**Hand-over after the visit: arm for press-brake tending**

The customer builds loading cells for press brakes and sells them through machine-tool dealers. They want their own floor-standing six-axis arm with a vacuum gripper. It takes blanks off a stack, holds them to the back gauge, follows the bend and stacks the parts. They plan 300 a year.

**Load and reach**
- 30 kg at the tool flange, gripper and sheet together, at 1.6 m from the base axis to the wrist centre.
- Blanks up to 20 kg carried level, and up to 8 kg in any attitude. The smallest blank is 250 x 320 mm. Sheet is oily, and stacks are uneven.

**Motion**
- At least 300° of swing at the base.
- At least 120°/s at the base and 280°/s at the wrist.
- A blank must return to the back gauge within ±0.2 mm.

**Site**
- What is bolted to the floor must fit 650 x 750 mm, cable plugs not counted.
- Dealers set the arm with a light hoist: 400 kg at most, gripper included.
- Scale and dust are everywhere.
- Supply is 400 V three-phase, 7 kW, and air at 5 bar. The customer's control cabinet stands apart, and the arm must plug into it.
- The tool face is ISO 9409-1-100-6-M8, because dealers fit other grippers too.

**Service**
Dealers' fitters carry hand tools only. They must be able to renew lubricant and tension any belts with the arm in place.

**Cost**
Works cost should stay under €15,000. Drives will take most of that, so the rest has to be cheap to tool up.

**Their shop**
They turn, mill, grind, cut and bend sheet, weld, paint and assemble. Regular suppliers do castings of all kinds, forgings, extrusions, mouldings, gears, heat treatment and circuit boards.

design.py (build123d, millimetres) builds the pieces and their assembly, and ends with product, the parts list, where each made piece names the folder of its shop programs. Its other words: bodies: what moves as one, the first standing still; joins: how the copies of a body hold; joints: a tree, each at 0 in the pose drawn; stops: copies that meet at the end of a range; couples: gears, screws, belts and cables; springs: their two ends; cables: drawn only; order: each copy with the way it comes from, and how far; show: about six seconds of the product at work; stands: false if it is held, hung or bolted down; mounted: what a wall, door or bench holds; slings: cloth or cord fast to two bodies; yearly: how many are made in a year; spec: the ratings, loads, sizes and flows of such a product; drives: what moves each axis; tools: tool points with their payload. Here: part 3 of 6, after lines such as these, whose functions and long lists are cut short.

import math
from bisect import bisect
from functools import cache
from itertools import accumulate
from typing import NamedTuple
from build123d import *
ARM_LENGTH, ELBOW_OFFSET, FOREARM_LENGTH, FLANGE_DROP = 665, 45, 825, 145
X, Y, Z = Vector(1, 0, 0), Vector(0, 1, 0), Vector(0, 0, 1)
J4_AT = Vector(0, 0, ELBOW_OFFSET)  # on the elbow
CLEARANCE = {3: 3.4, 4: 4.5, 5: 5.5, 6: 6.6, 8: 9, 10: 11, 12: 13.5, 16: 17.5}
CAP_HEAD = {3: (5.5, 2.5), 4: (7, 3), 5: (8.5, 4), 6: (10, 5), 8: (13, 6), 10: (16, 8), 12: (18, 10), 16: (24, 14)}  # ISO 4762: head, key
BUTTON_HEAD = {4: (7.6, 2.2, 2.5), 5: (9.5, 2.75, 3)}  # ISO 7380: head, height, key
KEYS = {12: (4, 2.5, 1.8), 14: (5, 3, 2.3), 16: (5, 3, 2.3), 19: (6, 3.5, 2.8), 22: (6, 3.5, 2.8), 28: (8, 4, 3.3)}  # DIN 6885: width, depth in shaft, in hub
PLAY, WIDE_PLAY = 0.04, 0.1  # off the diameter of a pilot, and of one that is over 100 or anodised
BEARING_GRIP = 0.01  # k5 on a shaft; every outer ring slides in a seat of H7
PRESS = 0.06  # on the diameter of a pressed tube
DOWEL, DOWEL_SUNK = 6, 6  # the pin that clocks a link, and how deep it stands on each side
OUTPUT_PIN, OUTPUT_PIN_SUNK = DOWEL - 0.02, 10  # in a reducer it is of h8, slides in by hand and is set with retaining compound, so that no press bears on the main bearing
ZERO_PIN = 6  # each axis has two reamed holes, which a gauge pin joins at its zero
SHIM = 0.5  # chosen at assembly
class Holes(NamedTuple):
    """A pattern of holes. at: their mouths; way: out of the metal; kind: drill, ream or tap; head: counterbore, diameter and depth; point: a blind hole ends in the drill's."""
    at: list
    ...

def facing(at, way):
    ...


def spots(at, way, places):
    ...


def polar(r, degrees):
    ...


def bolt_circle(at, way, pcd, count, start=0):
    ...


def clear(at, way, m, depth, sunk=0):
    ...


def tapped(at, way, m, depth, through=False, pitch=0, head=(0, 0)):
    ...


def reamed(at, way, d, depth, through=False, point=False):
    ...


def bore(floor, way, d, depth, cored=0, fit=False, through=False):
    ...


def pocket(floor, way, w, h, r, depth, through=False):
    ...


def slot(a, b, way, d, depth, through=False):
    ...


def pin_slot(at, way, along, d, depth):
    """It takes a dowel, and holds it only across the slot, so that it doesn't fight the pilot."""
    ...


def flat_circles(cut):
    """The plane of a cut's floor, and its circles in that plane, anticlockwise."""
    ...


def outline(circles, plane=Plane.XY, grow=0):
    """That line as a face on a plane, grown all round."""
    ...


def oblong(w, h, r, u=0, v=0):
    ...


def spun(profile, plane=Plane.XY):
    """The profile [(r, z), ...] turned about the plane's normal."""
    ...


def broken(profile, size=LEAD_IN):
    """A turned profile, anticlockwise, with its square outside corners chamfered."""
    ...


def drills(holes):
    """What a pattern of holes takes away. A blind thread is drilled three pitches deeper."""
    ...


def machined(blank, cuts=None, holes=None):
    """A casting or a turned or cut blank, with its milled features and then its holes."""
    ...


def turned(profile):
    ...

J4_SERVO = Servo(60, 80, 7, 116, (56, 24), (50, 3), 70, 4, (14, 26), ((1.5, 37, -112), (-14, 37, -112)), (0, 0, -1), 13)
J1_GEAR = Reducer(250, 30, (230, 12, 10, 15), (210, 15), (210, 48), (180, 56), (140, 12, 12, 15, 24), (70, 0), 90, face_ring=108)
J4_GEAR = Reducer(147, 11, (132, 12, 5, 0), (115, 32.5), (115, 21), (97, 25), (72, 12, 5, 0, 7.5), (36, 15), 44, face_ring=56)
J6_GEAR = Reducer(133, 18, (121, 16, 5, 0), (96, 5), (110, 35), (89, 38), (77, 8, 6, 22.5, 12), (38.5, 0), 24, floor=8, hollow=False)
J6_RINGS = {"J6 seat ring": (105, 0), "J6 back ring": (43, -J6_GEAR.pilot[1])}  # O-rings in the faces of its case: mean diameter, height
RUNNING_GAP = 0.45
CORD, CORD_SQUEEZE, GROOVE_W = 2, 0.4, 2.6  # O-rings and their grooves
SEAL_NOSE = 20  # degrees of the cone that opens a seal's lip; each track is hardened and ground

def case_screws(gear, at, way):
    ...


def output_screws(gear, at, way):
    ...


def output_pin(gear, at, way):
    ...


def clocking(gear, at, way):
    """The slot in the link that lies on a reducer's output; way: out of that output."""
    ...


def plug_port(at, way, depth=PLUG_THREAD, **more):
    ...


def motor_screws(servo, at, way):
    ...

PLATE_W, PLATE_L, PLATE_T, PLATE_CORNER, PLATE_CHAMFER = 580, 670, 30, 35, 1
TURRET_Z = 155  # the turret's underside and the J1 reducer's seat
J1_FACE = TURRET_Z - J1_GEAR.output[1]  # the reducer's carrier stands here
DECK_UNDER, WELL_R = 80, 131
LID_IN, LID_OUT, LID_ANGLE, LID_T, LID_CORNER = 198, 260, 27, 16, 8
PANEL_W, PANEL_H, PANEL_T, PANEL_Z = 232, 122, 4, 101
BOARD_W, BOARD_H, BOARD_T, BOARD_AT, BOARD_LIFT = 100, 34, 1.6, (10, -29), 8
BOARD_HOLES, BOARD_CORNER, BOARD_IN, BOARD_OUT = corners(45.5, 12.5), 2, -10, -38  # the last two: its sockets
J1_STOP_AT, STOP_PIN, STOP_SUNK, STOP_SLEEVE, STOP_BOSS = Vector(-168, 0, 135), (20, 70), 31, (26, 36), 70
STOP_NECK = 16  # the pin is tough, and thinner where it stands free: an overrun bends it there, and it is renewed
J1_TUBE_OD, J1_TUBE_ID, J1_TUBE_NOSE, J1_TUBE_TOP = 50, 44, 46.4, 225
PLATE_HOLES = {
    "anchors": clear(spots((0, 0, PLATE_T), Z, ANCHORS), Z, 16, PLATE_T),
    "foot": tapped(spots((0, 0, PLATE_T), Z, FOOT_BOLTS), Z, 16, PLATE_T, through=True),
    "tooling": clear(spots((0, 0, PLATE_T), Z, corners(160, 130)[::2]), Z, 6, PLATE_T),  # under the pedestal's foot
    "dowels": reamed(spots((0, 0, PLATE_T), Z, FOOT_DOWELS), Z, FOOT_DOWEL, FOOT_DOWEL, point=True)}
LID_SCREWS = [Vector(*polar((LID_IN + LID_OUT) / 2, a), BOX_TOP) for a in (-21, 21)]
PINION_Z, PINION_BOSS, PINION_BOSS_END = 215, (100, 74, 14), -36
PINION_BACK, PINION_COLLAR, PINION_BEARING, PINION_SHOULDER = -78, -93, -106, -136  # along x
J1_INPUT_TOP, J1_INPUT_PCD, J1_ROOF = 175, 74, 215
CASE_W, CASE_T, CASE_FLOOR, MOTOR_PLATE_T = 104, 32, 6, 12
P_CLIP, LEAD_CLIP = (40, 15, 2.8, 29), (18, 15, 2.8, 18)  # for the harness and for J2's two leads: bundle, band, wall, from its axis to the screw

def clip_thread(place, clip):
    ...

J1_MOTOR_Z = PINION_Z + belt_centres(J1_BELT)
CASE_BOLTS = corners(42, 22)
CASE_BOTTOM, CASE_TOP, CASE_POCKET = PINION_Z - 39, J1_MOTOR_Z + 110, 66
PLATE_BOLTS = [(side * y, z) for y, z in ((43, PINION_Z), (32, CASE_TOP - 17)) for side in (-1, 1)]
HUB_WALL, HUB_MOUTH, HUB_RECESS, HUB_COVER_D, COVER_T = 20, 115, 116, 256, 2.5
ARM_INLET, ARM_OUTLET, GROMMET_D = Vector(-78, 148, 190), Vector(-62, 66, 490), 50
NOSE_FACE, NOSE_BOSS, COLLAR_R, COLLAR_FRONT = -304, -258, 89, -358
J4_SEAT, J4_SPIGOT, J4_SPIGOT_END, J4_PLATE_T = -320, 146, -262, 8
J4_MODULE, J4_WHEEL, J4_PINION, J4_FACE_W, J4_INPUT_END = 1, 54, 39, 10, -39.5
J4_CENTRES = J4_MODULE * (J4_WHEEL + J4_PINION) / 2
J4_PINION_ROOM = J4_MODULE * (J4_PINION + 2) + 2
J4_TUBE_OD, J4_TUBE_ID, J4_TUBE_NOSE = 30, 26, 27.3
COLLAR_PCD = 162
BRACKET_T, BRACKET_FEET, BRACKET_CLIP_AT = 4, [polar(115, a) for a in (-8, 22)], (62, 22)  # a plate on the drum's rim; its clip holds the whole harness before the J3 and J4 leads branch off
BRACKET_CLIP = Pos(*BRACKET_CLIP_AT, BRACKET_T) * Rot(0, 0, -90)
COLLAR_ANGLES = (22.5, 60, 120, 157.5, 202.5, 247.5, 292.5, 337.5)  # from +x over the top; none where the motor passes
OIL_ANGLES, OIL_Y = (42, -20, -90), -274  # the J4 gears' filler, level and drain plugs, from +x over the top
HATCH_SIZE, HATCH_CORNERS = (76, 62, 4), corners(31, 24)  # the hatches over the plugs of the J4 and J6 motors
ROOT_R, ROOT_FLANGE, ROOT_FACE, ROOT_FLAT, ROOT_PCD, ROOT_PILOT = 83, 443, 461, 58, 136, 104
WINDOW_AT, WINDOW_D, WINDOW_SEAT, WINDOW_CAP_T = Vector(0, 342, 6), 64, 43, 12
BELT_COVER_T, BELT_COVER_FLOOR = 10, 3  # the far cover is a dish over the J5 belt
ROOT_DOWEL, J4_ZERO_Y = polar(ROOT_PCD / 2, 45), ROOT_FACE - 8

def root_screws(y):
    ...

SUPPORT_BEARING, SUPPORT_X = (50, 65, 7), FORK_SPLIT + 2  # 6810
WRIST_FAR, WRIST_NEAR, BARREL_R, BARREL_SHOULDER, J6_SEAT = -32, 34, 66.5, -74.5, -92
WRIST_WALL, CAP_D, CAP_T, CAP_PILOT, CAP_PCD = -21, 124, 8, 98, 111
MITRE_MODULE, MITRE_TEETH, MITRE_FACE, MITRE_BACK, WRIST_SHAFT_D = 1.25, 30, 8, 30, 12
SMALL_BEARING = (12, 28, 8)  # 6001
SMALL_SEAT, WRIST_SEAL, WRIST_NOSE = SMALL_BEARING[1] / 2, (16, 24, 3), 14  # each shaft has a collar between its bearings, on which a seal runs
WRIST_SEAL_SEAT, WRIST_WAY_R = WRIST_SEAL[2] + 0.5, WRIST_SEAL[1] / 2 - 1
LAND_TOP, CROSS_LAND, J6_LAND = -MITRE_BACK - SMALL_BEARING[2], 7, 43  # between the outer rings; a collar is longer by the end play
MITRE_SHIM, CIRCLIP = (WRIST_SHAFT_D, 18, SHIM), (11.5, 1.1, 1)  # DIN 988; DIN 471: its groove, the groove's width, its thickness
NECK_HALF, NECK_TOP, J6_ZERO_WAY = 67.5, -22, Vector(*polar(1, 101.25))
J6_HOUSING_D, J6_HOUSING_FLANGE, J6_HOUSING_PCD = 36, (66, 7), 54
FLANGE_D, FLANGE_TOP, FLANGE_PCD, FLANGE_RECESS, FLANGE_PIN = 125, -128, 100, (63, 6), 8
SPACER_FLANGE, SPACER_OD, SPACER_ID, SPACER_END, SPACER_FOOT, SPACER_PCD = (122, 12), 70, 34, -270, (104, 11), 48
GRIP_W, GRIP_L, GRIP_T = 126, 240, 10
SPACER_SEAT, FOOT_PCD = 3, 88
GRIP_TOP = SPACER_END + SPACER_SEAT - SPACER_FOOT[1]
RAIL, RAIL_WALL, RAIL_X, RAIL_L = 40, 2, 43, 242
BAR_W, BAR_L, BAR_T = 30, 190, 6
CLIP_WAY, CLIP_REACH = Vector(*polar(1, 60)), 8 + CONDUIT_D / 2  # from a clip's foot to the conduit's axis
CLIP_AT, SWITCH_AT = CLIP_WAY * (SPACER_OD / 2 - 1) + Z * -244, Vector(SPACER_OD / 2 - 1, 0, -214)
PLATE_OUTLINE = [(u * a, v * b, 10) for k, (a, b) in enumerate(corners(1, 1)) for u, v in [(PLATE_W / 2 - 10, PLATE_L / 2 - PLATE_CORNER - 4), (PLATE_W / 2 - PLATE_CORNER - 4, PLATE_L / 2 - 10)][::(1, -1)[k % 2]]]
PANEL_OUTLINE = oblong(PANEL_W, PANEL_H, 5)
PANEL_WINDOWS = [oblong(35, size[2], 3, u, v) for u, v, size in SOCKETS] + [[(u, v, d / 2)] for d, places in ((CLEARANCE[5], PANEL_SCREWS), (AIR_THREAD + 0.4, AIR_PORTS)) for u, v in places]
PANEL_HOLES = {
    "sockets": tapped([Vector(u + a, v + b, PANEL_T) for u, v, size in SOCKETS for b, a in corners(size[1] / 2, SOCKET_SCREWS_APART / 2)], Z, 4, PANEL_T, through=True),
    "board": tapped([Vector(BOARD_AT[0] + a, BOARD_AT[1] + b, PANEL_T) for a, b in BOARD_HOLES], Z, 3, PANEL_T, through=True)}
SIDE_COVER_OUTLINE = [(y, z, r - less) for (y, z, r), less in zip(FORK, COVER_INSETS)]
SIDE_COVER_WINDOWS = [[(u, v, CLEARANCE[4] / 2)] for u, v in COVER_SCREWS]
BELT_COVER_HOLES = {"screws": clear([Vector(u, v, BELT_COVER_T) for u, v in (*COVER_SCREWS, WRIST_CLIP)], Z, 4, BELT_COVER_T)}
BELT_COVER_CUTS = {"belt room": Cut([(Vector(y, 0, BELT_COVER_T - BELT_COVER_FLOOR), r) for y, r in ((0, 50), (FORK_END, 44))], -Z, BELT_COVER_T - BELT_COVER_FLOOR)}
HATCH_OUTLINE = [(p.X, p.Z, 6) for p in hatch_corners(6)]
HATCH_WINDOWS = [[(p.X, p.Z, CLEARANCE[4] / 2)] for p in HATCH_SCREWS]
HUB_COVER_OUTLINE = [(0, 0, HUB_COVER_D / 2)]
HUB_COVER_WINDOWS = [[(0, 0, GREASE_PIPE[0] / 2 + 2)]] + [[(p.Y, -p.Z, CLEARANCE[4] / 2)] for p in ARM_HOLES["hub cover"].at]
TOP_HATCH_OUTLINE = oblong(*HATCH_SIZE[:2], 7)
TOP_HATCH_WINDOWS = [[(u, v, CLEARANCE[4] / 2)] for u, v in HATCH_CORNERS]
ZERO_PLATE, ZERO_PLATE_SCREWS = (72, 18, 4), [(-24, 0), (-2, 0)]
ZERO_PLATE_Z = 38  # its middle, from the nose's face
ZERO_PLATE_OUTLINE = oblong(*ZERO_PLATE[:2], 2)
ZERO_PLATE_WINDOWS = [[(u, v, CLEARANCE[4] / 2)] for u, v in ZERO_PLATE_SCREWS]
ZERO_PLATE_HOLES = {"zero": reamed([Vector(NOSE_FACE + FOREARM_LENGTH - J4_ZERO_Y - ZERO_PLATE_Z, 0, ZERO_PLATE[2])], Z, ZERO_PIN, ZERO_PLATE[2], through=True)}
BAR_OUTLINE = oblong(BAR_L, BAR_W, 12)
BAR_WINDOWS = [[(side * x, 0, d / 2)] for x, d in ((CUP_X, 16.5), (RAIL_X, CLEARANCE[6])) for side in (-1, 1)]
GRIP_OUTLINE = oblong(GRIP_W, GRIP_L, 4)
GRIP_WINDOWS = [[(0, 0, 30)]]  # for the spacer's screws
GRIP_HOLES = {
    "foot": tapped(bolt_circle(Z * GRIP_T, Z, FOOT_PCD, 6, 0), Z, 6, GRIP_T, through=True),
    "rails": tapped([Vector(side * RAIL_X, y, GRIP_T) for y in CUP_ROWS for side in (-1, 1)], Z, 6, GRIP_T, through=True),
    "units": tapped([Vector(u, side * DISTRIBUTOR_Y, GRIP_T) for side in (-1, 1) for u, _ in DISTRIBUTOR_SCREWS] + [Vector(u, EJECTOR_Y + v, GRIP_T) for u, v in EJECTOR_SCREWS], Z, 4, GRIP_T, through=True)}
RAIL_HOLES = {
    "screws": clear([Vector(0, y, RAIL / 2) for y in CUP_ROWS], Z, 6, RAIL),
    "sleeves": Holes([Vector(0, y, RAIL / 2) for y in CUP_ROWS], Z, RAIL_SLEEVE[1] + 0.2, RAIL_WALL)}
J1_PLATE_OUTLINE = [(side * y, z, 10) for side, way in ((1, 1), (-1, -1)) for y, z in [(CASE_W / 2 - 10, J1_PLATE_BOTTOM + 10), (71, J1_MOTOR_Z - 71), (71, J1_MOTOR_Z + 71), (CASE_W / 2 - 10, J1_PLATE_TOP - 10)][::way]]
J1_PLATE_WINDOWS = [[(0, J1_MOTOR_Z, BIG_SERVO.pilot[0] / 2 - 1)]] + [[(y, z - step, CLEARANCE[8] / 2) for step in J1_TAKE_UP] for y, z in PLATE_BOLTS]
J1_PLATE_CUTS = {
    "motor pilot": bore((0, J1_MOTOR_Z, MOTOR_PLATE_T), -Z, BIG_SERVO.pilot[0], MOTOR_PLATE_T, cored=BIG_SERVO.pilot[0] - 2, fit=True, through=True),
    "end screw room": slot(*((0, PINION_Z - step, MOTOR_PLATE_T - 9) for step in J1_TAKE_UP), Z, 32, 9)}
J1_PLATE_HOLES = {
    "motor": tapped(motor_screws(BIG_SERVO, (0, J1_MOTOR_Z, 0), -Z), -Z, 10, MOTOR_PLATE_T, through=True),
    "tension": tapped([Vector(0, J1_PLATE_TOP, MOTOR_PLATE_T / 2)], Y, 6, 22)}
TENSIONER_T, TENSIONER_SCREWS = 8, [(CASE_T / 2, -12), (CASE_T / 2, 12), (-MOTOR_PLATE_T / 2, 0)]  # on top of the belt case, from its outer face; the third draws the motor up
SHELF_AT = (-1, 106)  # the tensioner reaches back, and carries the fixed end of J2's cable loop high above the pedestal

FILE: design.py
TENSIONER_OUTLINE = [(-13, -19, 4), (27, -19, 4), (*SHELF_AT, GROMMET_D / 2 + TENSIONER_T)]
TENSIONER_WINDOWS = [[(u, v, CLEARANCE[6] / 2)] for u, v in TENSIONER_SCREWS] + [[(*SHELF_AT, GROMMET_D / 2)]]
CROWN_SHIM_OUTLINE = [(0, 0, J1_GEAR.shaft / 2 - 0.5)]
CROWN_SHIM_WINDOWS = [[(0, 0, 28)]] + [[(p.X, p.Y, CLEARANCE[6] / 2)] for p in bolt_circle((0, 0, 0), Z, J1_INPUT_PCD, 6)]
BRACKET_OUTLINE = [(BRACKET_CLIP_AT[0], BRACKET_CLIP_AT[1] - 4, 9), *((u, v, 6.5) for u, v in BRACKET_FEET), (BRACKET_CLIP_AT[0], BRACKET_CLIP_AT[1] + P_CLIP[3], 9)]
BRACKET_WINDOWS = [[(u, v, CLEARANCE[4] / 2)] for u, v in BRACKET_FEET]
BRACKET_HOLES = {"clip": clip_thread(BRACKET_CLIP, P_CLIP)._replace(depth=BRACKET_T, through=True)}
COLLAR = facing(J4_AT + Y * NOSE_FACE, -Y)  # the J4 drive is measured from the nose's face
J4_EAR = J4_SERVO.pcd / 2 * math.sqrt(0.5)
J4_PLATE_OUTLINE = [(0, 0, J4_SPIGOT / 2 - 0.5), (J4_EAR + 10.7, J4_CENTRES + J4_EAR - 1.6, -5.5), (J4_EAR, J4_CENTRES + J4_EAR, 5), (-J4_EAR, J4_CENTRES + J4_EAR, 5), (-J4_EAR - 10.7, J4_CENTRES + J4_EAR - 1.6, -5.5)]
# The J4 gears run in oil: the plate and the motor go on with flange sealant, on lands of 4 or more, and a lip seal in the plate runs on the cable tube
J4_PLATE_SCREWS, J4_PLATE_DOWELS = [polar(68, a) for a in (15, 57, 123, 165, 215, 252, 288, 325)], [polar(68, a) for a in (0, 190)]
J4_TUBE_SEAL = (J4_TUBE_OD, 37, 4)
J4_PLATE_WINDOWS = [[(0, 0, J4_TUBE_OD / 2 + 0.5)], [(0, J4_CENTRES, J4_PINION_ROOM / 2)]]
J4_PLATE_CUTS = {
    "motor pilot": bore((0, J4_CENTRES, J4_SERVO.pilot[1] + 0.5), -Z, J4_SERVO.pilot[0], J4_SERVO.pilot[1] + 0.5, cored=J4_PINION_ROOM, fit=True),
    "seal seat": bore(Z * (J4_PLATE_T - J4_TUBE_SEAL[2]), Z, *J4_TUBE_SEAL[1:], cored=J4_TUBE_OD + 1, fit=True),
    "dowel slot": pin_slot((*J4_PLATE_DOWELS[1], 0), -Z, Vector(J4_PLATE_DOWELS[1]) - Vector(J4_PLATE_DOWELS[0]), 4, J4_PLATE_T)._replace(through=True)}
J4_PLATE_HOLES = {
    "motor": tapped(motor_screws(J4_SERVO, (0, J4_CENTRES, 0), -Z), -Z, 4, J4_PLATE_T, through=True),
    "screws": clear([Vector(u, v, 0) for u, v in J4_PLATE_SCREWS], -Z, 4, J4_PLATE_T),
    "dowel": reamed([Vector(*J4_PLATE_DOWELS[0], 0)], -Z, 4, J4_PLATE_T, through=True)}


def cut_sheet(circles, windows, thickness):
    with BuildPart() as piece:
        extrude(outline(circles), amount=thickness, dir=Z)
        for window in windows:
            extrude(outline(window), amount=thickness, dir=Z, mode=Mode.SUBTRACT)
    return piece.part


def make_floor_plate():
    with BuildPart() as plate:
        add(cut_sheet(PLATE_OUTLINE, [], PLATE_T))
        chamfer(plate.edges().group_by(Axis.Z)[-1], PLATE_CHAMFER)
    return machined(plate.part, holes=PLATE_HOLES)


def make_connector_plate():
    return machined(cut_sheet(PANEL_OUTLINE, PANEL_WINDOWS, PANEL_T), holes=PANEL_HOLES)


def make_side_cover():
    return cut_sheet(SIDE_COVER_OUTLINE, SIDE_COVER_WINDOWS, COVER_T)


def make_belt_cover():
    return machined(cut_sheet(SIDE_COVER_OUTLINE, [], BELT_COVER_T), BELT_COVER_CUTS, BELT_COVER_HOLES)


def make_arm_cover():
    return cut_sheet(HATCH_OUTLINE, HATCH_WINDOWS, COVER_T)


def make_hub_cover():
    return cut_sheet(HUB_COVER_OUTLINE, HUB_COVER_WINDOWS, COVER_T)


def make_top_hatch():
    return cut_sheet(TOP_HATCH_OUTLINE, TOP_HATCH_WINDOWS, HATCH_SIZE[2])


def make_zero_plate():
    return machined(cut_sheet(ZERO_PLATE_OUTLINE, ZERO_PLATE_WINDOWS, ZERO_PLATE[2]), holes=ZERO_PLATE_HOLES)


def make_j1_tensioner():
    return cut_sheet(TENSIONER_OUTLINE, TENSIONER_WINDOWS, TENSIONER_T)


def make_harness_bracket():
    return machined(cut_sheet(BRACKET_OUTLINE, BRACKET_WINDOWS, BRACKET_T), holes=BRACKET_HOLES)


def make_crown_shim():
    return cut_sheet(CROWN_SHIM_OUTLINE, CROWN_SHIM_WINDOWS, SHIM)


def make_cross_bar():
    return cut_sheet(BAR_OUTLINE, BAR_WINDOWS, BAR_T)


def make_gripper_plate():
    return machined(cut_sheet(GRIP_OUTLINE, GRIP_WINDOWS, GRIP_T), holes=GRIP_HOLES)


def make_j1_motor_plate():
    return machined(cut_sheet(J1_PLATE_OUTLINE, J1_PLATE_WINDOWS, MOTOR_PLATE_T), J1_PLATE_CUTS, J1_PLATE_HOLES)


def make_j4_motor_plate():
    return machined(cut_sheet(J4_PLATE_OUTLINE, J4_PLATE_WINDOWS, J4_PLATE_T), J4_PLATE_CUTS, J4_PLATE_HOLES)


def make_battery_board():
    return cut_sheet(oblong(BOARD_W, BOARD_H, BOARD_CORNER), [[(u, v, 1.6)] for u, v in BOARD_HOLES], BOARD_T)


def make_gripper_rail():
    with BuildPart() as rail:
        with BuildSketch(Plane.XZ):
            RectangleRounded(RAIL, RAIL, 1)
            Rectangle(RAIL - 2 * RAIL_WALL, RAIL - 2 * RAIL_WALL, mode=Mode.SUBTRACT)
        extrude(amount=RAIL_L / 2, both=True)
    return machined(rail.part, holes=RAIL_HOLES)


# ---------------------------------------------------------------- milled pieces
LID_EDGE = 2
LID_OUTLINE = [(0, 0, LID_OUT), (*polar(LID_OUT - LID_CORNER + 0.2, LID_ANGLE - 2), LID_CORNER), (*polar(LID_IN + LID_CORNER + 0.2, LID_ANGLE - 2), LID_CORNER),
               (0, 0, -LID_IN), (*polar(LID_IN + LID_CORNER + 0.2, 2 - LID_ANGLE), LID_CORNER), (*polar(LID_OUT - LID_CORNER + 0.2, 2 - LID_ANGLE), LID_CORNER)]
BATTERY_AT, BATTERY_SCREWS = Vector(226, 0, 0), [(0, -42), (0, 42)]
BATTERY_DEPTH = 38
LID_HOLES = {
    "screws": clear([Vector(p.X, p.Y, LID_T) for p in LID_SCREWS], Z, 5, LID_T, sunk=6),
    "battery": tapped(spots(BATTERY_AT, -Z, BATTERY_SCREWS), -Z, 4, 8)}
CASE_OUTLINE = oblong(CASE_W, CASE_TOP - CASE_BOTTOM, 10, 0, (CASE_TOP + CASE_BOTTOM) / 2)  # z = 0 lies at the motor plate
SIGHT_D, SIGHTS = 20, [facing((side * CASE_W / 2, (PINION_Z + J1_MOTOR_Z) / 2, CASE_T / 2 - 2), X * side) for side in (1, -1)]  # a finger guides the belt through these, and a gauge tries it
CASE_CUTS = {
    "belt room": slot((0, PINION_Z, CASE_T - CASE_FLOOR), (0, J1_MOTOR_Z + 44, CASE_T - CASE_FLOOR), -Z, CASE_POCKET, CASE_T - CASE_FLOOR),
    "seal ring seat": bore((0, PINION_Z, CASE_T - 4), Z, 62, 4, fit=True),
    "shaft way": bore((0, PINION_Z, CASE_T - CASE_FLOOR), Z, 50, CASE_FLOOR - 4, through=True)}
CASE_HOLES = {
    "turret": clear(spots((0, PINION_Z, 0), -Z, CASE_BOLTS), -Z, 8, CASE_T, sunk=12),
    "plate": tapped([Vector(y, z, 0) for y, z in PLATE_BOLTS], -Z, 8, 18),
    "tensioner": tapped([Vector(v, CASE_TOP, u) for u, v in TENSIONER_SCREWS[:2]], Y, 6, 14),
    **{f"sight {k}": Holes([p.origin], p.z_dir, SIGHT_D, (CASE_W - CASE_POCKET) / 2) for k, p in enumerate(SIGHTS)}}


def make_battery_lid():
    with BuildPart() as lid:
        extrude(outline(LID_OUTLINE), amount=LID_T, dir=Z)
        chamfer(lid.faces().sort_by(Axis.Z)[-1].edges(), LID_EDGE)
    return machined(lid.part, holes=LID_HOLES)


def make_belt_case():
    return machined(cut_sheet(CASE_OUTLINE, [], CASE_T), CASE_CUTS, CASE_HOLES)


# ---------------------------------------------------------------- turned pieces: profiles (r, z), anticlockwise
def fit(d):
    return (d - (PLAY if d <= 100 else WIDE_PLAY)) / 2


def tight(d):
    return (d + PRESS) / 2


def journal(d):  # k5, under a bearing's inner ring
    return (d + BEARING_GRIP) / 2


def nose(d, tip, z, way):
    """The cone before a seal's track of that diameter: its tip at z, and where it meets the track."""
    return [(tip / 2, z), (fit(d), z + way * (fit(d) - tip / 2) / math.tan(math.radians(SEAL_NOSE)))]


def keyways(keys):
    return {f"keyway {k + 1}": keyway(*key) for k, key in enumerate(keys)}


def keyway(d, z0, z1):
    width, depth, _ = KEYS[d]
    return slot((d / 2 - depth, 0, z0 + width / 2), (d / 2 - depth, 0, z1 - width / 2), X, width, depth + 1)


J1_TUBE = broken([(J1_TUBE_ID / 2, DECK_UNDER - 4), (J1_TUBE_OD / 2 + 2, DECK_UNDER - 4), (J1_TUBE_OD / 2 + 2, DECK_UNDER), (tight(J1_TUBE_OD), DECK_UNDER), (tight(J1_TUBE_OD), J1_FACE),
                  (fit(J1_TUBE_OD), J1_FACE + 2), *nose(J1_TUBE_OD, J1_TUBE_NOSE, J1_TUBE_TOP, -1)[::-1], (J1_TUBE_ID / 2, J1_TUBE_TOP)])
STOP_PIN_PROFILE = broken([(0, 0), (fit(STOP_PIN[0]), 0), (fit(STOP_PIN[0]), STOP_SUNK - 2), (STOP_NECK / 2, STOP_SUNK), (STOP_NECK / 2, STOP_PIN[1]), (0, STOP_PIN[1])], 1)
PINION_END, PINION_TIP, PULLEY_KEY = -159.5, -50, 22
PINION_SHAFT = broken([(0, PINION_END), (journal(22), PINION_END), (journal(22), PINION_SHOULDER), (journal(25), PINION_SHOULDER), (journal(25), PINION_BEARING), (15.5, PINION_BEARING), (15.5, PINION_COLLAR),
                       (journal(25), PINION_COLLAR), (journal(25), PINION_BACK), (fit(16), PINION_BACK), (fit(16), PINION_TIP), (0, PINION_TIP)])
PINION_KEYS = [(22, PINION_END + 1, PINION_END + 1 + PULLEY_KEY), (16, PINION_BACK + 4, PINION_BACK + 24)]
PINION_HOLES = {"end": tapped([Z * PINION_END], -Z, 6, 15)}
SEAL_RING = broken([(23.5, 0), (fit(62), 0), (fit(62), 10), (26, 10), (26, 9), (17, 9), (17, 7), (23.5, 7)], 0.3)
SEAL_RING_GROOVE = (62, 7)
COLLAR_L, COLLAR_SEAT, COLLAR_BACK = NOSE_FACE - COLLAR_FRONT, NOSE_FACE - J4_SEAT, NOSE_FACE - J4_SPIGOT_END
OIL_ROOM_R = 62
OIL_PORTS = [Plane(origin=(*polar(J4_SPIGOT / 2 - 1, a), NOSE_FACE - OIL_Y), z_dir=(*polar(1, a), 0)) for a in OIL_ANGLES]
J4_COLLAR = broken([(OIL_ROOM_R, COLLAR_BACK), (fit(J4_SPIGOT), COLLAR_BACK), (fit(J4_SPIGOT), 0), (COLLAR_R, 0), (COLLAR_R, COLLAR_L), (J4_GEAR.od / 2 + 0.8, COLLAR_L), (J4_GEAR.od / 2 + 0.8, COLLAR_SEAT),
                    (J4_GEAR.pilot[0] / 2, COLLAR_SEAT), (J4_GEAR.pilot[0] / 2, COLLAR_SEAT - 30), (OIL_ROOM_R, COLLAR_SEAT - 30)])
ZERO_PLATE_AT = Plane(origin=(COLLAR_R - 1.5, 0, ZERO_PLATE_Z), x_dir=Z, z_dir=X)
COLLAR_CUTS = {"flat": pocket(ZERO_PLATE_AT.origin - Z * 11, X, 44, 76, 7, 2), "pinion room": bore((0, J4_CENTRES, COLLAR_BACK + 22), -Z, J4_PINION_ROOM, 22)}
COLLAR_HOLES = {
    "reducer": tapped(case_screws(J4_GEAR, Z * COLLAR_SEAT, Z), Z, 5, 11),
    "nose": clear([Vector(*polar(COLLAR_PCD / 2, a), COLLAR_L) for a in COLLAR_ANGLES], Z, 6, COLLAR_L, sunk=16),
    "plate": tapped([Vector(u, v, COLLAR_BACK) for u, v in J4_PLATE_SCREWS], -Z, 4, 10),
    "dowels": reamed([Vector(u, v, COLLAR_BACK) for u, v in J4_PLATE_DOWELS], -Z, 4, 7),
    **{f"port {k}": plug_port([p.origin + p.z_dir], p.z_dir, J4_SPIGOT / 2 - OIL_ROOM_R + 1, through=True) for k, p in enumerate(OIL_PORTS)},
    "zero plate": tapped([ZERO_PLATE_AT.from_local_coords((u, v, 0)) for u, v in ZERO_PLATE_SCREWS], X, 4, 7)}
J4_FACE, J4_FRONT = COLLAR_SEAT + J4_GEAR.output[1], NOSE_FACE + FOREARM_LENGTH - ROOT_FACE
J4_FLANGE = broken([(J4_TUBE_OD / 2, J4_FACE), (J4_GEAR.output[0] / 2, J4_FACE), (J4_GEAR.output[0] / 2, J4_FACE - 3), (J4_GEAR.od / 2, J4_FACE - 3), (J4_GEAR.od / 2, COLLAR_L + 1), (ROOT_R + 1, COLLAR_L + 1),
                    (ROOT_R + 1, J4_FRONT), (fit(ROOT_PILOT), J4_FRONT), (fit(ROOT_PILOT), J4_FRONT + 5), (J4_TUBE_OD / 2, J4_FRONT + 5)])
J4_FLANGE_HOLES = {
    "reducer": clear(output_screws(J4_GEAR, Z * (J4_FRONT + 5), Z), Z, 5, J4_FRONT + 5 - J4_FACE, sunk=10),
    "forearm": tapped([Vector(p.X, p.Z, J4_FRONT) for p in root_screws(0)], Z, 6, 14),
    "dowel": reamed([Vector(*ROOT_DOWEL, J4_FRONT)], Z, DOWEL, DOWEL_SUNK)}

J4_FLANGE_CUTS = {"clocking": clocking(J4_GEAR, Z * J4_FACE, Z)}
J4_TUBE_BACK = COLLAR_BACK - J4_PLATE_T
J4_TUBE = broken([(J4_TUBE_ID / 2, J4_TUBE_BACK), *nose(J4_TUBE_OD, J4_TUBE_NOSE, J4_TUBE_BACK, 1), (fit(J4_TUBE_OD), J4_FACE), (tight(J4_TUBE_OD), J4_FACE + 2), (tight(J4_TUBE_OD), J4_FRONT + 5),
                  (J4_TUBE_OD / 2 + 2, J4_FRONT + 5), (J4_TUBE_OD / 2 + 2, J4_FRONT + 9), (J4_TUBE_ID / 2, J4_FRONT + 9)], 0.3)
J4_HUB, J4_HUB_BORE, J4_HUB_PCD, BACKLASH = 54, 36, 42, 0.06
J4_WHEEL_BOSS = (48, 2)  # it keeps the pinion's teeth off the reducer's input
J4_WHEEL_BACK = -J4_FACE_W - J4_WHEEL_BOSS[1]
J4_WHEEL_BLANK = [(16, J4_WHEEL_BACK), (J4_MODULE * (J4_WHEEL / 2 + 1), J4_WHEEL_BACK), (J4_MODULE * (J4_WHEEL / 2 + 1), -J4_WHEEL_BOSS[1]), (J4_WHEEL_BOSS[0] / 2, -J4_WHEEL_BOSS[1]), (J4_WHEEL_BOSS[0] / 2, 0),
                  (fit(J4_HUB_BORE), 0), (fit(J4_HUB_BORE), 2.7), (fit(J4_HUB_BORE) - 0.3, 3), (16, 3)]
J4_WHEEL_HOLES = {"screws": clear(bolt_circle(Z * J4_WHEEL_BACK, -Z, J4_HUB_PCD, 6), -Z, 3, -J4_WHEEL_BACK)}
J4_PINION_L, J4_PINION_HUB = 19, (26, 8)
J4_PINION_BLANK = [(J4_SERVO.shaft[0] / 2 + 0.3, 0), (J4_PINION_HUB[0] / 2, 0), (J4_PINION_HUB[0] / 2, J4_PINION_HUB[1]), (J4_MODULE * (J4_PINION / 2 + 1), J4_PINION_HUB[1]), (J4_MODULE * (J4_PINION / 2 + 1), J4_PINION_L),
                   (J4_SERVO.shaft[0] / 2, J4_PINION_L), (J4_SERVO.shaft[0] / 2, 0.3)]
J4_PINION_HOLES = {"set screw": tapped([Vector(0, J4_PINION_HUB[0] / 2, J4_PINION_HUB[1] / 2)], Y, 4, 8, through=True)}
WINDOW_CAP = broken([(0, -24), (9, -24), (9, -14), (WINDOW_D / 2 - 3.5, -14), (WINDOW_D / 2 - 3.5, -WINDOW_CAP_T), (WINDOW_D / 2 - 0.1, -WINDOW_CAP_T), (WINDOW_D / 2 - 0.1, 0),
                     (27, 0), (27, -5), (20, -5), (20, -8), (14, -8), (14, -11), (0, -11)])
WINDOW_CAP_HOLES = {"puller": tapped([Z * -11], Z, 5, 6)}  # a screw in it draws the cap
WINDOW_GROOVE = (WINDOW_D, -WINDOW_CAP_T / 2)  # the bore that its O-ring seals in, and its height
TRUNNION, CAP_LAND = CROSS_LAND + SMALL_BEARING[2] - LAND_TOP - WRIST_NEAR, -LAND_TOP - WRIST_NEAR
CAP_LIP_R, CAP_LIP_TOP = SUPPORT_BEARING[1] / 2 - 0.5, SUPPORT_X - WRIST_NEAR - 0.8  # a labyrinth in the mouth of the bearing's seat
WRIST_CAP = broken([(30, -CAP_T - 6), (fit(CAP_PILOT), -CAP_T - 6), (fit(CAP_PILOT), -CAP_T), (CAP_D / 2, -CAP_T), (CAP_D / 2, 0),
                    (CAP_LIP_R, 0), (CAP_LIP_R, CAP_LIP_TOP), (SUPPORT_BEARING[0] / 2 + 2, CAP_LIP_TOP), (SUPPORT_BEARING[0] / 2 + 2, SUPPORT_X - WRIST_NEAR),
                    (journal(SUPPORT_BEARING[0]), SUPPORT_X - WRIST_NEAR), (journal(SUPPORT_BEARING[0]), TRUNNION), (SMALL_SEAT, TRUNNION), (SMALL_SEAT, CAP_LAND + CROSS_LAND),
                    (WRIST_WAY_R, CAP_LAND + CROSS_LAND), (WRIST_WAY_R, CAP_LAND + WRIST_SEAL_SEAT), (WRIST_SEAL[1] / 2, CAP_LAND + WRIST_SEAL_SEAT), (WRIST_SEAL[1] / 2, CAP_LAND),
                    (SMALL_SEAT, CAP_LAND), (SMALL_SEAT, MITRE_BACK - WRIST_NEAR), (30, MITRE_BACK - WRIST_NEAR)], 0.4)
WRIST_CAP_GROOVE = (CAP_PILOT, -CAP_T - 3)
WRIST_CAP_HOLES = {"screws": clear(bolt_circle((0, 0, 0), Z, CAP_PCD, 6), Z, 4, CAP_T, sunk=4.5)}
J6_BACK = J6_SEAT + J6_GEAR.pilot[1]  # the J6 reducer's input face
J6_HOUSING = broken([(SMALL_SEAT, J6_BACK - 2.5), (fit(J6_HOUSING_D), J6_BACK - 2.5), (fit(J6_HOUSING_D), J6_BACK), (J6_HOUSING_FLANGE[0] / 2, J6_BACK), (J6_HOUSING_FLANGE[0] / 2, J6_BACK + J6_HOUSING_FLANGE[1]),
                     (J6_HOUSING_D / 2, J6_BACK + J6_HOUSING_FLANGE[1]), (J6_HOUSING_D / 2, -MITRE_BACK), (SMALL_SEAT, -MITRE_BACK), (SMALL_SEAT, LAND_TOP), (WRIST_SEAL[1] / 2, LAND_TOP),
                     (WRIST_SEAL[1] / 2, LAND_TOP - WRIST_SEAL_SEAT), (WRIST_WAY_R, LAND_TOP - WRIST_SEAL_SEAT), (WRIST_WAY_R, LAND_TOP - J6_LAND), (SMALL_SEAT, LAND_TOP - J6_LAND)], 0.4)
J6_HOUSING_HOLES = {"screws": clear(bolt_circle(Z * (J6_BACK + J6_HOUSING_FLANGE[1]), Z, J6_HOUSING_PCD, 4, 45), Z, 4, J6_HOUSING_FLANGE[1], sunk=4)}
CROSS_SHAFT_END, J6_SHAFT_END, SHAFT_TIP = -72, -108, -13.5  # from the wrist centre
CROSS_KEYS = [(WRIST_SHAFT_D, -MITRE_BACK + 1.5, -MITRE_BACK + 13.5), (WRIST_SHAFT_D, CROSS_SHAFT_END + 3, CROSS_SHAFT_END + 15)]
J6_KEYS = [CROSS_KEYS[0], (WRIST_SHAFT_D, J6_SHAFT_END + 2, J6_SHAFT_END + 14)]
CROSS_SHOULDER, J6_SHOULDER = LAND_TOP - CROSS_LAND - PLAY, LAND_TOP - J6_LAND - PLAY
CIRCLIP_TOP, J6_INPUT_FLOAT = J6_SHOULDER - SMALL_BEARING[2], 0.2
CROSS_STUB = [(0, CROSS_SHAFT_END), (journal(WRIST_SHAFT_D), CROSS_SHAFT_END)]
J6_STUB = [(0, J6_SHAFT_END), (fit(WRIST_SHAFT_D), J6_SHAFT_END), (fit(WRIST_SHAFT_D), CIRCLIP_TOP - CIRCLIP[1]), (journal(WRIST_SHAFT_D), CIRCLIP_TOP)]  # past the circlip it slides into the reducer's input, and the key drives
CROSS_SHAFT, J6_SHAFT = (broken([*stub, (journal(WRIST_SHAFT_D), shoulder), *nose(WRIST_SEAL[0], WRIST_NOSE, shoulder, 1), (fit(WRIST_SEAL[0]), LAND_TOP),
                                 (journal(WRIST_SHAFT_D), LAND_TOP), (journal(WRIST_SHAFT_D), SHAFT_TIP), (0, SHAFT_TIP)], 0.3) for stub, shoulder in ((CROSS_STUB, CROSS_SHOULDER), (J6_STUB, J6_SHOULDER)))
J6_FACE = J6_SEAT - J6_GEAR.output[1]
TOOL_FLANGE = broken([(0, FLANGE_RECESS[1] - FLANGE_DROP), (FLANGE_RECESS[0] / 2, FLANGE_RECESS[1] - FLANGE_DROP), (FLANGE_RECESS[0] / 2, -FLANGE_DROP), (FLANGE_D / 2, -FLANGE_DROP), (FLANGE_D / 2, FLANGE_TOP),
                      (J6_GEAR.output[0] / 2, FLANGE_TOP), (J6_GEAR.output[0] / 2, J6_FACE), (0, J6_FACE)])
FLANGE_SPOTS = [polar(FLANGE_PCD / 2, a) for a in range(30, 360, 30)]
TOOL_FLANGE_HOLES = {
    "reducer": clear(output_screws(J6_GEAR, Z * -FLANGE_DROP, -Z), -Z, 6, J6_FACE + FLANGE_DROP, sunk=7),
    "tool": tapped([Vector(u, v, -FLANGE_DROP) for u, v in FLANGE_SPOTS], -Z, 8, FLANGE_TOP + FLANGE_DROP, through=True),
    "pin": reamed([Vector(FLANGE_PCD / 2, 0, -FLANGE_DROP)], -Z, FLANGE_PIN, 8.3),
    "zero": reamed([J6_ZERO_WAY * FLANGE_D / 2 + Z * (9 - FLANGE_DROP)], J6_ZERO_WAY, ZERO_PIN, 6, point=True)}
TOOL_FLANGE_CUTS = {"clocking": clocking(J6_GEAR, Z * J6_FACE, -Z)}
SPACER_UNDER, SPACER_PILOT_R = -FLANGE_DROP - SPACER_FLANGE[1], (FLANGE_RECESS[0] - WIDE_PLAY) / 2
SPACER_TOP = broken([(15, SPACER_UNDER + SPACER_SEAT), (SPACER_OD / 2, SPACER_UNDER + SPACER_SEAT), (SPACER_OD / 2, SPACER_UNDER), (SPACER_FLANGE[0] / 2, SPACER_UNDER), (SPACER_FLANGE[0] / 2, -FLANGE_DROP),
                     (SPACER_PILOT_R, -FLANGE_DROP), (SPACER_PILOT_R, 5 - FLANGE_DROP), (15, 5 - FLANGE_DROP)])
SPACER_TOP_HOLES = {
    "tool": clear([Vector(u, v, -FLANGE_DROP) for u, v in FLANGE_SPOTS], Z, 8, SPACER_FLANGE[1]),
    "tube": clear(bolt_circle(Z * (5 - FLANGE_DROP), Z, SPACER_PCD, 6), Z, 6, 5 + SPACER_FLANGE[1] - SPACER_SEAT, sunk=7)}
SPACER_TOP_CUTS = {"pin slot": pin_slot((FLANGE_PCD / 2, 0, -FLANGE_DROP), Z, X, FLANGE_PIN, 8)}
SPACER_TUBE_R = (SPACER_OD - WIDE_PLAY) / 2
SPACER_TUBE = broken([(SPACER_ID / 2, SPACER_END), (SPACER_TUBE_R, SPACER_END), (SPACER_TUBE_R, SPACER_UNDER + SPACER_SEAT), (SPACER_ID / 2, SPACER_UNDER + SPACER_SEAT)])
SPACER_TUBE_CUTS = {"clip flat": pocket(CLIP_AT, CLIP_WAY, 30, 26, 5.5, 2), "switch flat": pocket(SWITCH_AT, X, 30, 40, 5.5, 2)}
SPACER_TUBE_HOLES = {
    "top": tapped(bolt_circle(Z * (SPACER_UNDER + SPACER_SEAT), Z, SPACER_PCD, 6), Z, 6, 12),
    "foot": tapped(bolt_circle(Z * SPACER_END, -Z, SPACER_PCD, 6), -Z, 6, 12),
    "clip": tapped([CLIP_AT], CLIP_WAY, 4, 9),
    "switch": tapped([SWITCH_AT], X, 4, 8)}
SPACER_BASE = broken([(15, GRIP_TOP), (SPACER_FOOT[0] / 2, GRIP_TOP), (SPACER_FOOT[0] / 2, SPACER_END + SPACER_SEAT), (SPACER_OD / 2, SPACER_END + SPACER_SEAT), (SPACER_OD / 2, SPACER_END), (15, SPACER_END)])
SPACER_BASE_HOLES = {
    "tube": clear(bolt_circle(Z * GRIP_TOP, -Z, SPACER_PCD, 6), -Z, 6, SPACER_END - GRIP_TOP),
    "plate": clear(bolt_circle(Z * GRIP_TOP, -Z, FOOT_PCD, 6), -Z, 6, SPACER_FOOT[1])}


def flank(module, teeth, backlash, radii):
    """Half the angle of an involute tooth of 20 degrees, at each radius."""
    pressure = math.radians(20)
    base = module * teeth / 2 * math.cos(pressure)
    involute = lambda a: math.tan(a) - a
    return [(math.pi / 2 - backlash / module) / teeth + involute(pressure) - involute(math.acos(min(base / r, 1))) for r in radii]


def tooth_gaps(module, teeth, z0, z1):
    """What the hob takes away; a tooth stands on +x."""
    radii = [module * (teeth / 2 + h) for h in (-1.25, -0.6, 0.2, 1.1)]
    half = flank(module, teeth, BACKLASH, radii)
    low, high = ([Vector(r * math.cos(t), r * math.sin(t), z0) for r, t in zip(radii, turns)] for turns in (half, [math.tau / teeth - h for h in half]))
    gap = Face(Wire([Edge.make_spline(low), Edge.make_line(low[-1], high[-1]), Edge.make_spline(high[::-1]), Edge.make_line(high[0], low[0])]))
    return [Rot(0, 0, 360 * k / teeth) * Solid.extrude(gap, Z * (z1 - z0)) for k in range(teeth)]


def hub_keyway(d, z0, z1):
    width, _, depth = KEYS[d]
    return Solid.make_box(d / 2 + depth, width, z1 - z0, Plane((0, -width / 2, z0)))


def groove_root(d):
    return d / 2 - CORD + CORD_SQUEEZE


def grooved(profile, d, z):
    """A turned piece with the groove for an O-ring that seals in a bore of d."""
    with BuildPart() as piece:
        add(turned(profile))
        add(spun([(groove_root(d), z - GROOVE_W / 2), (d, z - GROOVE_W / 2), (d, z + GROOVE_W / 2), (groove_root(d), z + GROOVE_W / 2)]), mode=Mode.SUBTRACT)
    return piece.part


def make_j1_cable_tube():
    return turned(J1_TUBE)


def make_j1_stop_pin():
    return turned(STOP_PIN_PROFILE)


def make_pinion_shaft():
    return machined(turned(PINION_SHAFT), keyways(PINION_KEYS), PINION_HOLES)


def make_seal_ring():
    return grooved(SEAL_RING, *SEAL_RING_GROOVE)


def make_j4_collar():
    return machined(turned(J4_COLLAR), COLLAR_CUTS, COLLAR_HOLES)


def make_j4_output_flange():
    return machined(turned(J4_FLANGE), J4_FLANGE_CUTS, J4_FLANGE_HOLES)


def make_j4_cable_tube():
    return turned(J4_TUBE)


def make_j4_gear():
    with BuildPart() as gear:
        add(turned(J4_WHEEL_BLANK))
        add(tooth_gaps(J4_MODULE, J4_WHEEL, J4_WHEEL_BACK, -J4_WHEEL_BOSS[1]), mode=Mode.SUBTRACT)
    return machined(gear.part, holes=J4_WHEEL_HOLES)


def make_j4_pinion():
    with BuildPart() as gear:
        add(turned(J4_PINION_BLANK))
        add(tooth_gaps(J4_MODULE, J4_PINION, J4_PINION_HUB[1], J4_PINION_L), mode=Mode.SUBTRACT)
        add(hub_keyway(J4_SERVO.shaft[0], 0, J4_PINION_L), mode=Mode.SUBTRACT)
    return machined(gear.part, holes=J4_PINION_HOLES)


def make_window_cap():
    return machined(grooved(WINDOW_CAP, *WINDOW_GROOVE), holes=WINDOW_CAP_HOLES)


def make_wrist_cap():
    return machined(grooved(WRIST_CAP, *WRIST_CAP_GROOVE), holes=WRIST_CAP_HOLES)


def make_j6_bearing_housing():
    return machined(turned(J6_HOUSING), holes=J6_HOUSING_HOLES)


def make_cross_shaft():
    return machined(turned(CROSS_SHAFT), keyways(CROSS_KEYS))


def make_j6_shaft():
    groove = Pos(0, 0, CIRCLIP_TOP - CIRCLIP[1]) * make_ring(CIRCLIP[0], WRIST_SEAL[0], CIRCLIP[1])
    return machined(unit([turned(J6_SHAFT)], [groove]), keyways(J6_KEYS))


def make_tool_flange():
    return machined(turned(TOOL_FLANGE), TOOL_FLANGE_CUTS, TOOL_FLANGE_HOLES)


def make_spacer_flange():
    return machined(turned(SPACER_TOP), SPACER_TOP_CUTS, SPACER_TOP_HOLES)


def make_spacer_tube():
    return machined(turned(SPACER_TUBE), SPACER_TUBE_CUTS, SPACER_TUBE_HOLES)


def make_spacer_foot():
    return machined(turned(SPACER_BASE), holes=SPACER_BASE_HOLES)


# ---------------------------------------------------------------- bought pieces, drawn simply
def hexagon(flats, z0, z1):
    return Solid.extrude(Face(Wire.make_polygon([(*polar(flats / math.sqrt(3), 60 * k), z0) for k in range(6)])), Z * (z1 - z0))


def rod(d, z0, z1, at=Plane.XY):
    return Solid.make_cylinder(d / 2, z1 - z0, at.offset(z0))


def block(w, h, r, z0, z1, u=0, v=0):
    return Solid.extrude(outline(oblong(w, h, r, u, v), Plane.XY.offset(z0)), Z * (z1 - z0))


def unit(solids, hollows=()):
    with BuildPart() as piece:
        add(solids)
        for hollow in hollows:
            add(hollow, mode=Mode.SUBTRACT)
    return piece.part


@cache
def make_cap_screw(m, length):  # ISO 4762
    head, key = CAP_HEAD[m]
    return unit([turned([(0, -length), (m / 2 - 0.5, -length), (m / 2, 0.5 - length), (m / 2, 0), (head / 2, 0), (head / 2, 0.9 * m), (head / 2 - 0.1 * m, m), (0, m)])], [hexagon(key, 0.45 * m, m)])


@cache
def make_button_screw(m, length):  # ISO 7380
    head, high, key = BUTTON_HEAD[m]
    return unit([turned([(0, -length), (m / 2 - 0.5, -length), (m / 2, 0.5 - length), (m / 2, 0), (head / 2, 0), (head / 2, 0.15 * high), (0.42 * head, 0.55 * high), (0.24 * head, high), (0, high)])], [hexagon(key, 0.4 * high, high)])


def make_set_screw(m, length):  # ISO 4026
    return unit([turned([(0, -length), (m / 2 - 0.5, -length), (m / 2, 0.5 - length), (m / 2, 0), (0, 0)])], [hexagon(m / 2, -0.4 * length, 0)])


def make_ring(inside, outside, length):
    return turned([(inside / 2, 0), (outside / 2, 0), (outside / 2, length), (inside / 2, length)])


def make_circlip():  # DIN 471, sprung into its groove
    inner, lug, gap = CIRCLIP[0] / 2, 3.3, 3.3
    with BuildPart() as clip:
        with BuildSketch():
            with Locations((0, 0.4)):
                Circle(inner + 1.4)
            Rectangle(3 * gap, inner + lug, align=(Align.CENTER, Align.MAX))
            Circle(inner + lug, mode=Mode.INTERSECT)
            Circle(inner, mode=Mode.SUBTRACT)
            Rectangle(gap, inner + 2 * lug, align=(Align.CENTER, Align.MAX), mode=Mode.SUBTRACT)
            with Locations((-gap, -6.5), (gap, -6.5)):
                Circle(0.85, mode=Mode.SUBTRACT)
        extrude(amount=CIRCLIP[2])
    return clip.part


def make_lock_nut():  # ISO 10511 M4
    return unit([hexagon(7, 0, 3.2), rod(6.6, 3.2, 5)], [rod(4, 0, 5)])


def make_dowel(d, length):  # ISO 2338
    return turned(broken([(0, 0), (d / 2, 0), (d / 2, length), (0, length)], d / 10))


def make_key(d, length):  # DIN 6885 A, lying in its shaft's keyway, from z = 0
    width, depth, _ = KEYS[d]
    plane, circles = flat_circles(keyway(d, 0, length))
    return unit([Solid.extrude(outline(circles, plane), X * (width if d < 28 else width - 1))])


def race(size):
    return size[0] + 0.32 * (size[1] - size[0])


def make_inner_ring(size):
    return make_ring(size[0], race(size), size[2])


def make_outer_ring(size):
    r0, r1, r2, w = race(size) / 2 + 0.1, size[1] / 2 - 0.14 * (size[1] - size[0]), size[1] / 2, size[2]
    return turned([(r0, 0.3), (r1, 0.3), (r1, 0), (r2, 0), (r2, w), (r1, w), (r1, w - 0.3), (r0, w - 0.3)])


def make_lip_seal(shaft, outside, width):  # DIN 3760 A; the lip looks to +z
    a, b, s = shaft / 2, outside / 2, min(width / 7, 1)
    return turned([(a + s, 0), (b, 0), (b, width), (b - 1.5 * s, width), (b - 1.5 * s, 1.5 * s), (a + 2.5 * s, 1.5 * s), (a + 2.5 * s, width - s), (a + s, width - s), (a, width - 2 * s), (a, width - 2.5 * s), (a + s, width - 4 * s)])


def cord_height(gear):
    return -min(gear.pilot[1] / 2, 8) - 0.3


def make_o_ring(mean):
    with BuildPart() as ring:
        Torus(mean / 2, CORD / 2)
    return ring.part


def ring_in_bore(d):
    return make_o_ring(2 * groove_root(d) + CORD)


def face_height(gear):
    return gear.output[1] - CORD / 2 + CORD_SQUEEZE


def servo_holes(servo):
    at = motor_screws(servo, (0, 0, 0), Z)
    return tapped(at, Z, servo.m, servo.flange, through=True) if servo.tapped_flange else clear(at, Z, servo.m, servo.flange)


def shaft_holes(servo):
    return [tapped([Z * servo.shaft[1]], Z, 8, 19)] if servo.shaft[0] > 20 else []


def rotor_sizes(servo):
    """Diameter of the rotor, its ends, and the end of its tail in brake and encoder."""
    return round(0.52 * servo.frame), -servo.flange - 4, -round(0.74 * servo.body), 4 - servo.body - servo.cap[1]


@cache
def make_servo_case(servo):
    d, front, back, tail = rotor_sizes(servo)
    way, flute = Vector(servo.plug_way), CAP_HEAD[servo.m][0] / 2 + 2
    with BuildPart() as case:
        with BuildSketch():
            Rectangle(servo.frame, servo.frame)
            Circle(servo.corner / 2, mode=Mode.INTERSECT)
        extrude(amount=-servo.flange)
        for z0, z1, less in ((-servo.flange, back, 0.05), (back, -servo.body, 0.025)):  # stator, then the brake's housing
            with BuildSketch(Plane.XY.offset(z0)):
                Rectangle(servo.frame * (1 - less), servo.frame * (1 - less))
                Rectangle(servo.pcd - 2, servo.pcd - 2, rotation=45, mode=Mode.INTERSECT)
                with PolarLocations(servo.pcd / 2, 4, 45):
                    Circle(flute, mode=Mode.SUBTRACT)
            extrude(amount=z1 - z0)
        add(turned([(0, 0), (fit(servo.pilot[0]), 0), (fit(servo.pilot[0]), servo.pilot[1] - 0.5), (fit(servo.pilot[0]) - 0.5, servo.pilot[1]), (0, servo.pilot[1])]))
        end = -servo.body - servo.cap[1]
        add(turned([(0, end), (servo.cap[0] / 2 - 3, end), (servo.cap[0] / 2, end + 3), (servo.cap[0] / 2, -servo.body), (0, -servo.body)]))
        for mouth in map(Vector, servo.plugs):  # keyed plugs in their sockets
            add(rod(servo.plug_d, -2.4 * servo.plug_d, 0, facing(mouth, way)))
            add(rod(servo.plug_d + 2, -1.4 * servo.plug_d, -0.8 * servo.plug_d, facing(mouth, way)))
            if abs(mouth.Y) > servo.frame / 2:
                add(rod(servo.plug_d - 1, 0, servo.plug_d, facing(mouth - way * 1.9 * servo.plug_d, Y * -math.copysign(1, mouth.Y))))
        add(drills(servo_holes(servo)), mode=Mode.SUBTRACT)
        add(rod(d + 1.2, back - 1, front + 1), mode=Mode.SUBTRACT)
        add(rod(servo.shaft[0] + 0.1, tail - 1, servo.pilot[1]), mode=Mode.SUBTRACT)
        add(rod(d + 1.2, back - 11, back - 5), mode=Mode.SUBTRACT)
        add(rod(0.6 * d + 2, tail + 1, tail + 6), mode=Mode.SUBTRACT)
    return case.part


@cache
def make_servo_rotor(servo):
    d, front, back, tail = rotor_sizes(servo)
    shaft, length = servo.shaft
    key = Pos(0, 0, length - 2 - round(0.55 * length)) * make_key(shaft, round(0.55 * length))
    parts = [turned(broken([(0, tail), (shaft / 2, tail), (shaft / 2, length), (0, length)])), rod(d, back, front), rod(d, back - 10.7, back - 5.3), rod(0.6 * d, tail + 2.5, tail + 4.5), key]  # shaft, magnets, brake disc, code disc
    return unit(parts, [drills(holes) for holes in shaft_holes(servo)])


def output_holes(gear):
    return tapped(output_screws(gear, Z * gear.output[1], Z), Z, gear.output_screws[2], gear.output_screws[4])


J6_BACK_HOLES = tapped(bolt_circle(Z * -J6_GEAR.pilot[1], -Z, J6_HOUSING_PCD, 4, 45), -Z, 4, 8)
J1_HUB_HOLES = tapped(bolt_circle(Z * (TURRET_Z - J1_INPUT_TOP), -Z, J1_INPUT_PCD, 6), -Z, 6, 12)
J4_HUB_HOLES = tapped(bolt_circle(Z * J4_INPUT_END, -Z, J4_HUB_PCD, 6), -Z, 3, 5)


def make_reducer_case(gear):
    pilot, depth, groove = fit(gear.pilot[0]), gear.pilot[1], cord_height(gear)
    inner, seat = gear.shaft / 2 + RUNNING_GAP / 2, gear.output[0] / 2 + RUNNING_GAP / 2
    root, half = groove_root(gear.pilot[0]), GROOVE_W / 2
    side = [(pilot, groove - half), (root, groove - half), (root, groove + half), (pilot, groove + half)] if gear.pilot[1] > 10 else []
    top = [(gear.body[0] / 2, gear.flange), (gear.body[0] / 2, gear.body[1])] if gear.body[1] > gear.flange else []
    case = turned([(inner, -depth), (pilot - 0.5, -depth), (pilot, 0.5 - depth), *side, (pilot, 0), (gear.od / 2, 0), (gear.od / 2, gear.flange), *top, (seat, gear.body[1]), (seat, gear.floor), (inner, gear.floor)])
    holes = {"flange": clear(case_screws(gear, Z * gear.flange, Z), Z, gear.screws[2], gear.flange, gear.sunk)}
    if gear is J6_GEAR:
        case = unit([case], [Pos(0, 0, z) * make_ring(mean - GROOVE_W, mean + GROOVE_W, CORD - CORD_SQUEEZE) for mean, z in J6_RINGS.values()])
        return machined(case, {"pilot": bore(Z * (3 - depth), -Z, J6_HOUSING_D, 3)}, holes | {"back": J6_BACK_HOLES})
    return machined(case, holes=holes)


def make_reducer_output(gear):
    r, top, low, inner = fit(gear.output[0]), gear.output[1], gear.floor + 0.2, gear.shaft / 2 + RUNNING_GAP / 2
    middle = [(inner, top), (inner, low)] if gear.hollow else [(0, top), (0, low + 13), (inner, low + 13), (inner, low)]
    a, b, floor = (gear.face_ring + GROOVE_W) / 2, (gear.face_ring - GROOVE_W) / 2, top - CORD + CORD_SQUEEZE
    groove = [(a, top), (a, floor), (b, floor), (b, top)] if gear.face_ring else []
    return machined(turned([(r, low), (r, top - 0.5), (r - 0.5, top), *groove, *middle]), holes={"threads": output_holes(gear), "dowel": reamed([output_pin(gear, Z * top, Z)], Z, DOWEL, OUTPUT_PIN_SUNK)})


def keyed_bore(d, z0, z1):
    return [rod(d, z0, z1), hub_keyway(d, z0, z1)]


def make_j1_input():
    return machined(turned([(27, TURRET_Z - J1_INPUT_TOP), (fit(J1_GEAR.shaft), TURRET_Z - J1_INPUT_TOP), (fit(J1_GEAR.shaft), J1_GEAR.output[1] - 2), (27, J1_GEAR.output[1] - 2)]), holes={"threads": J1_HUB_HOLES})
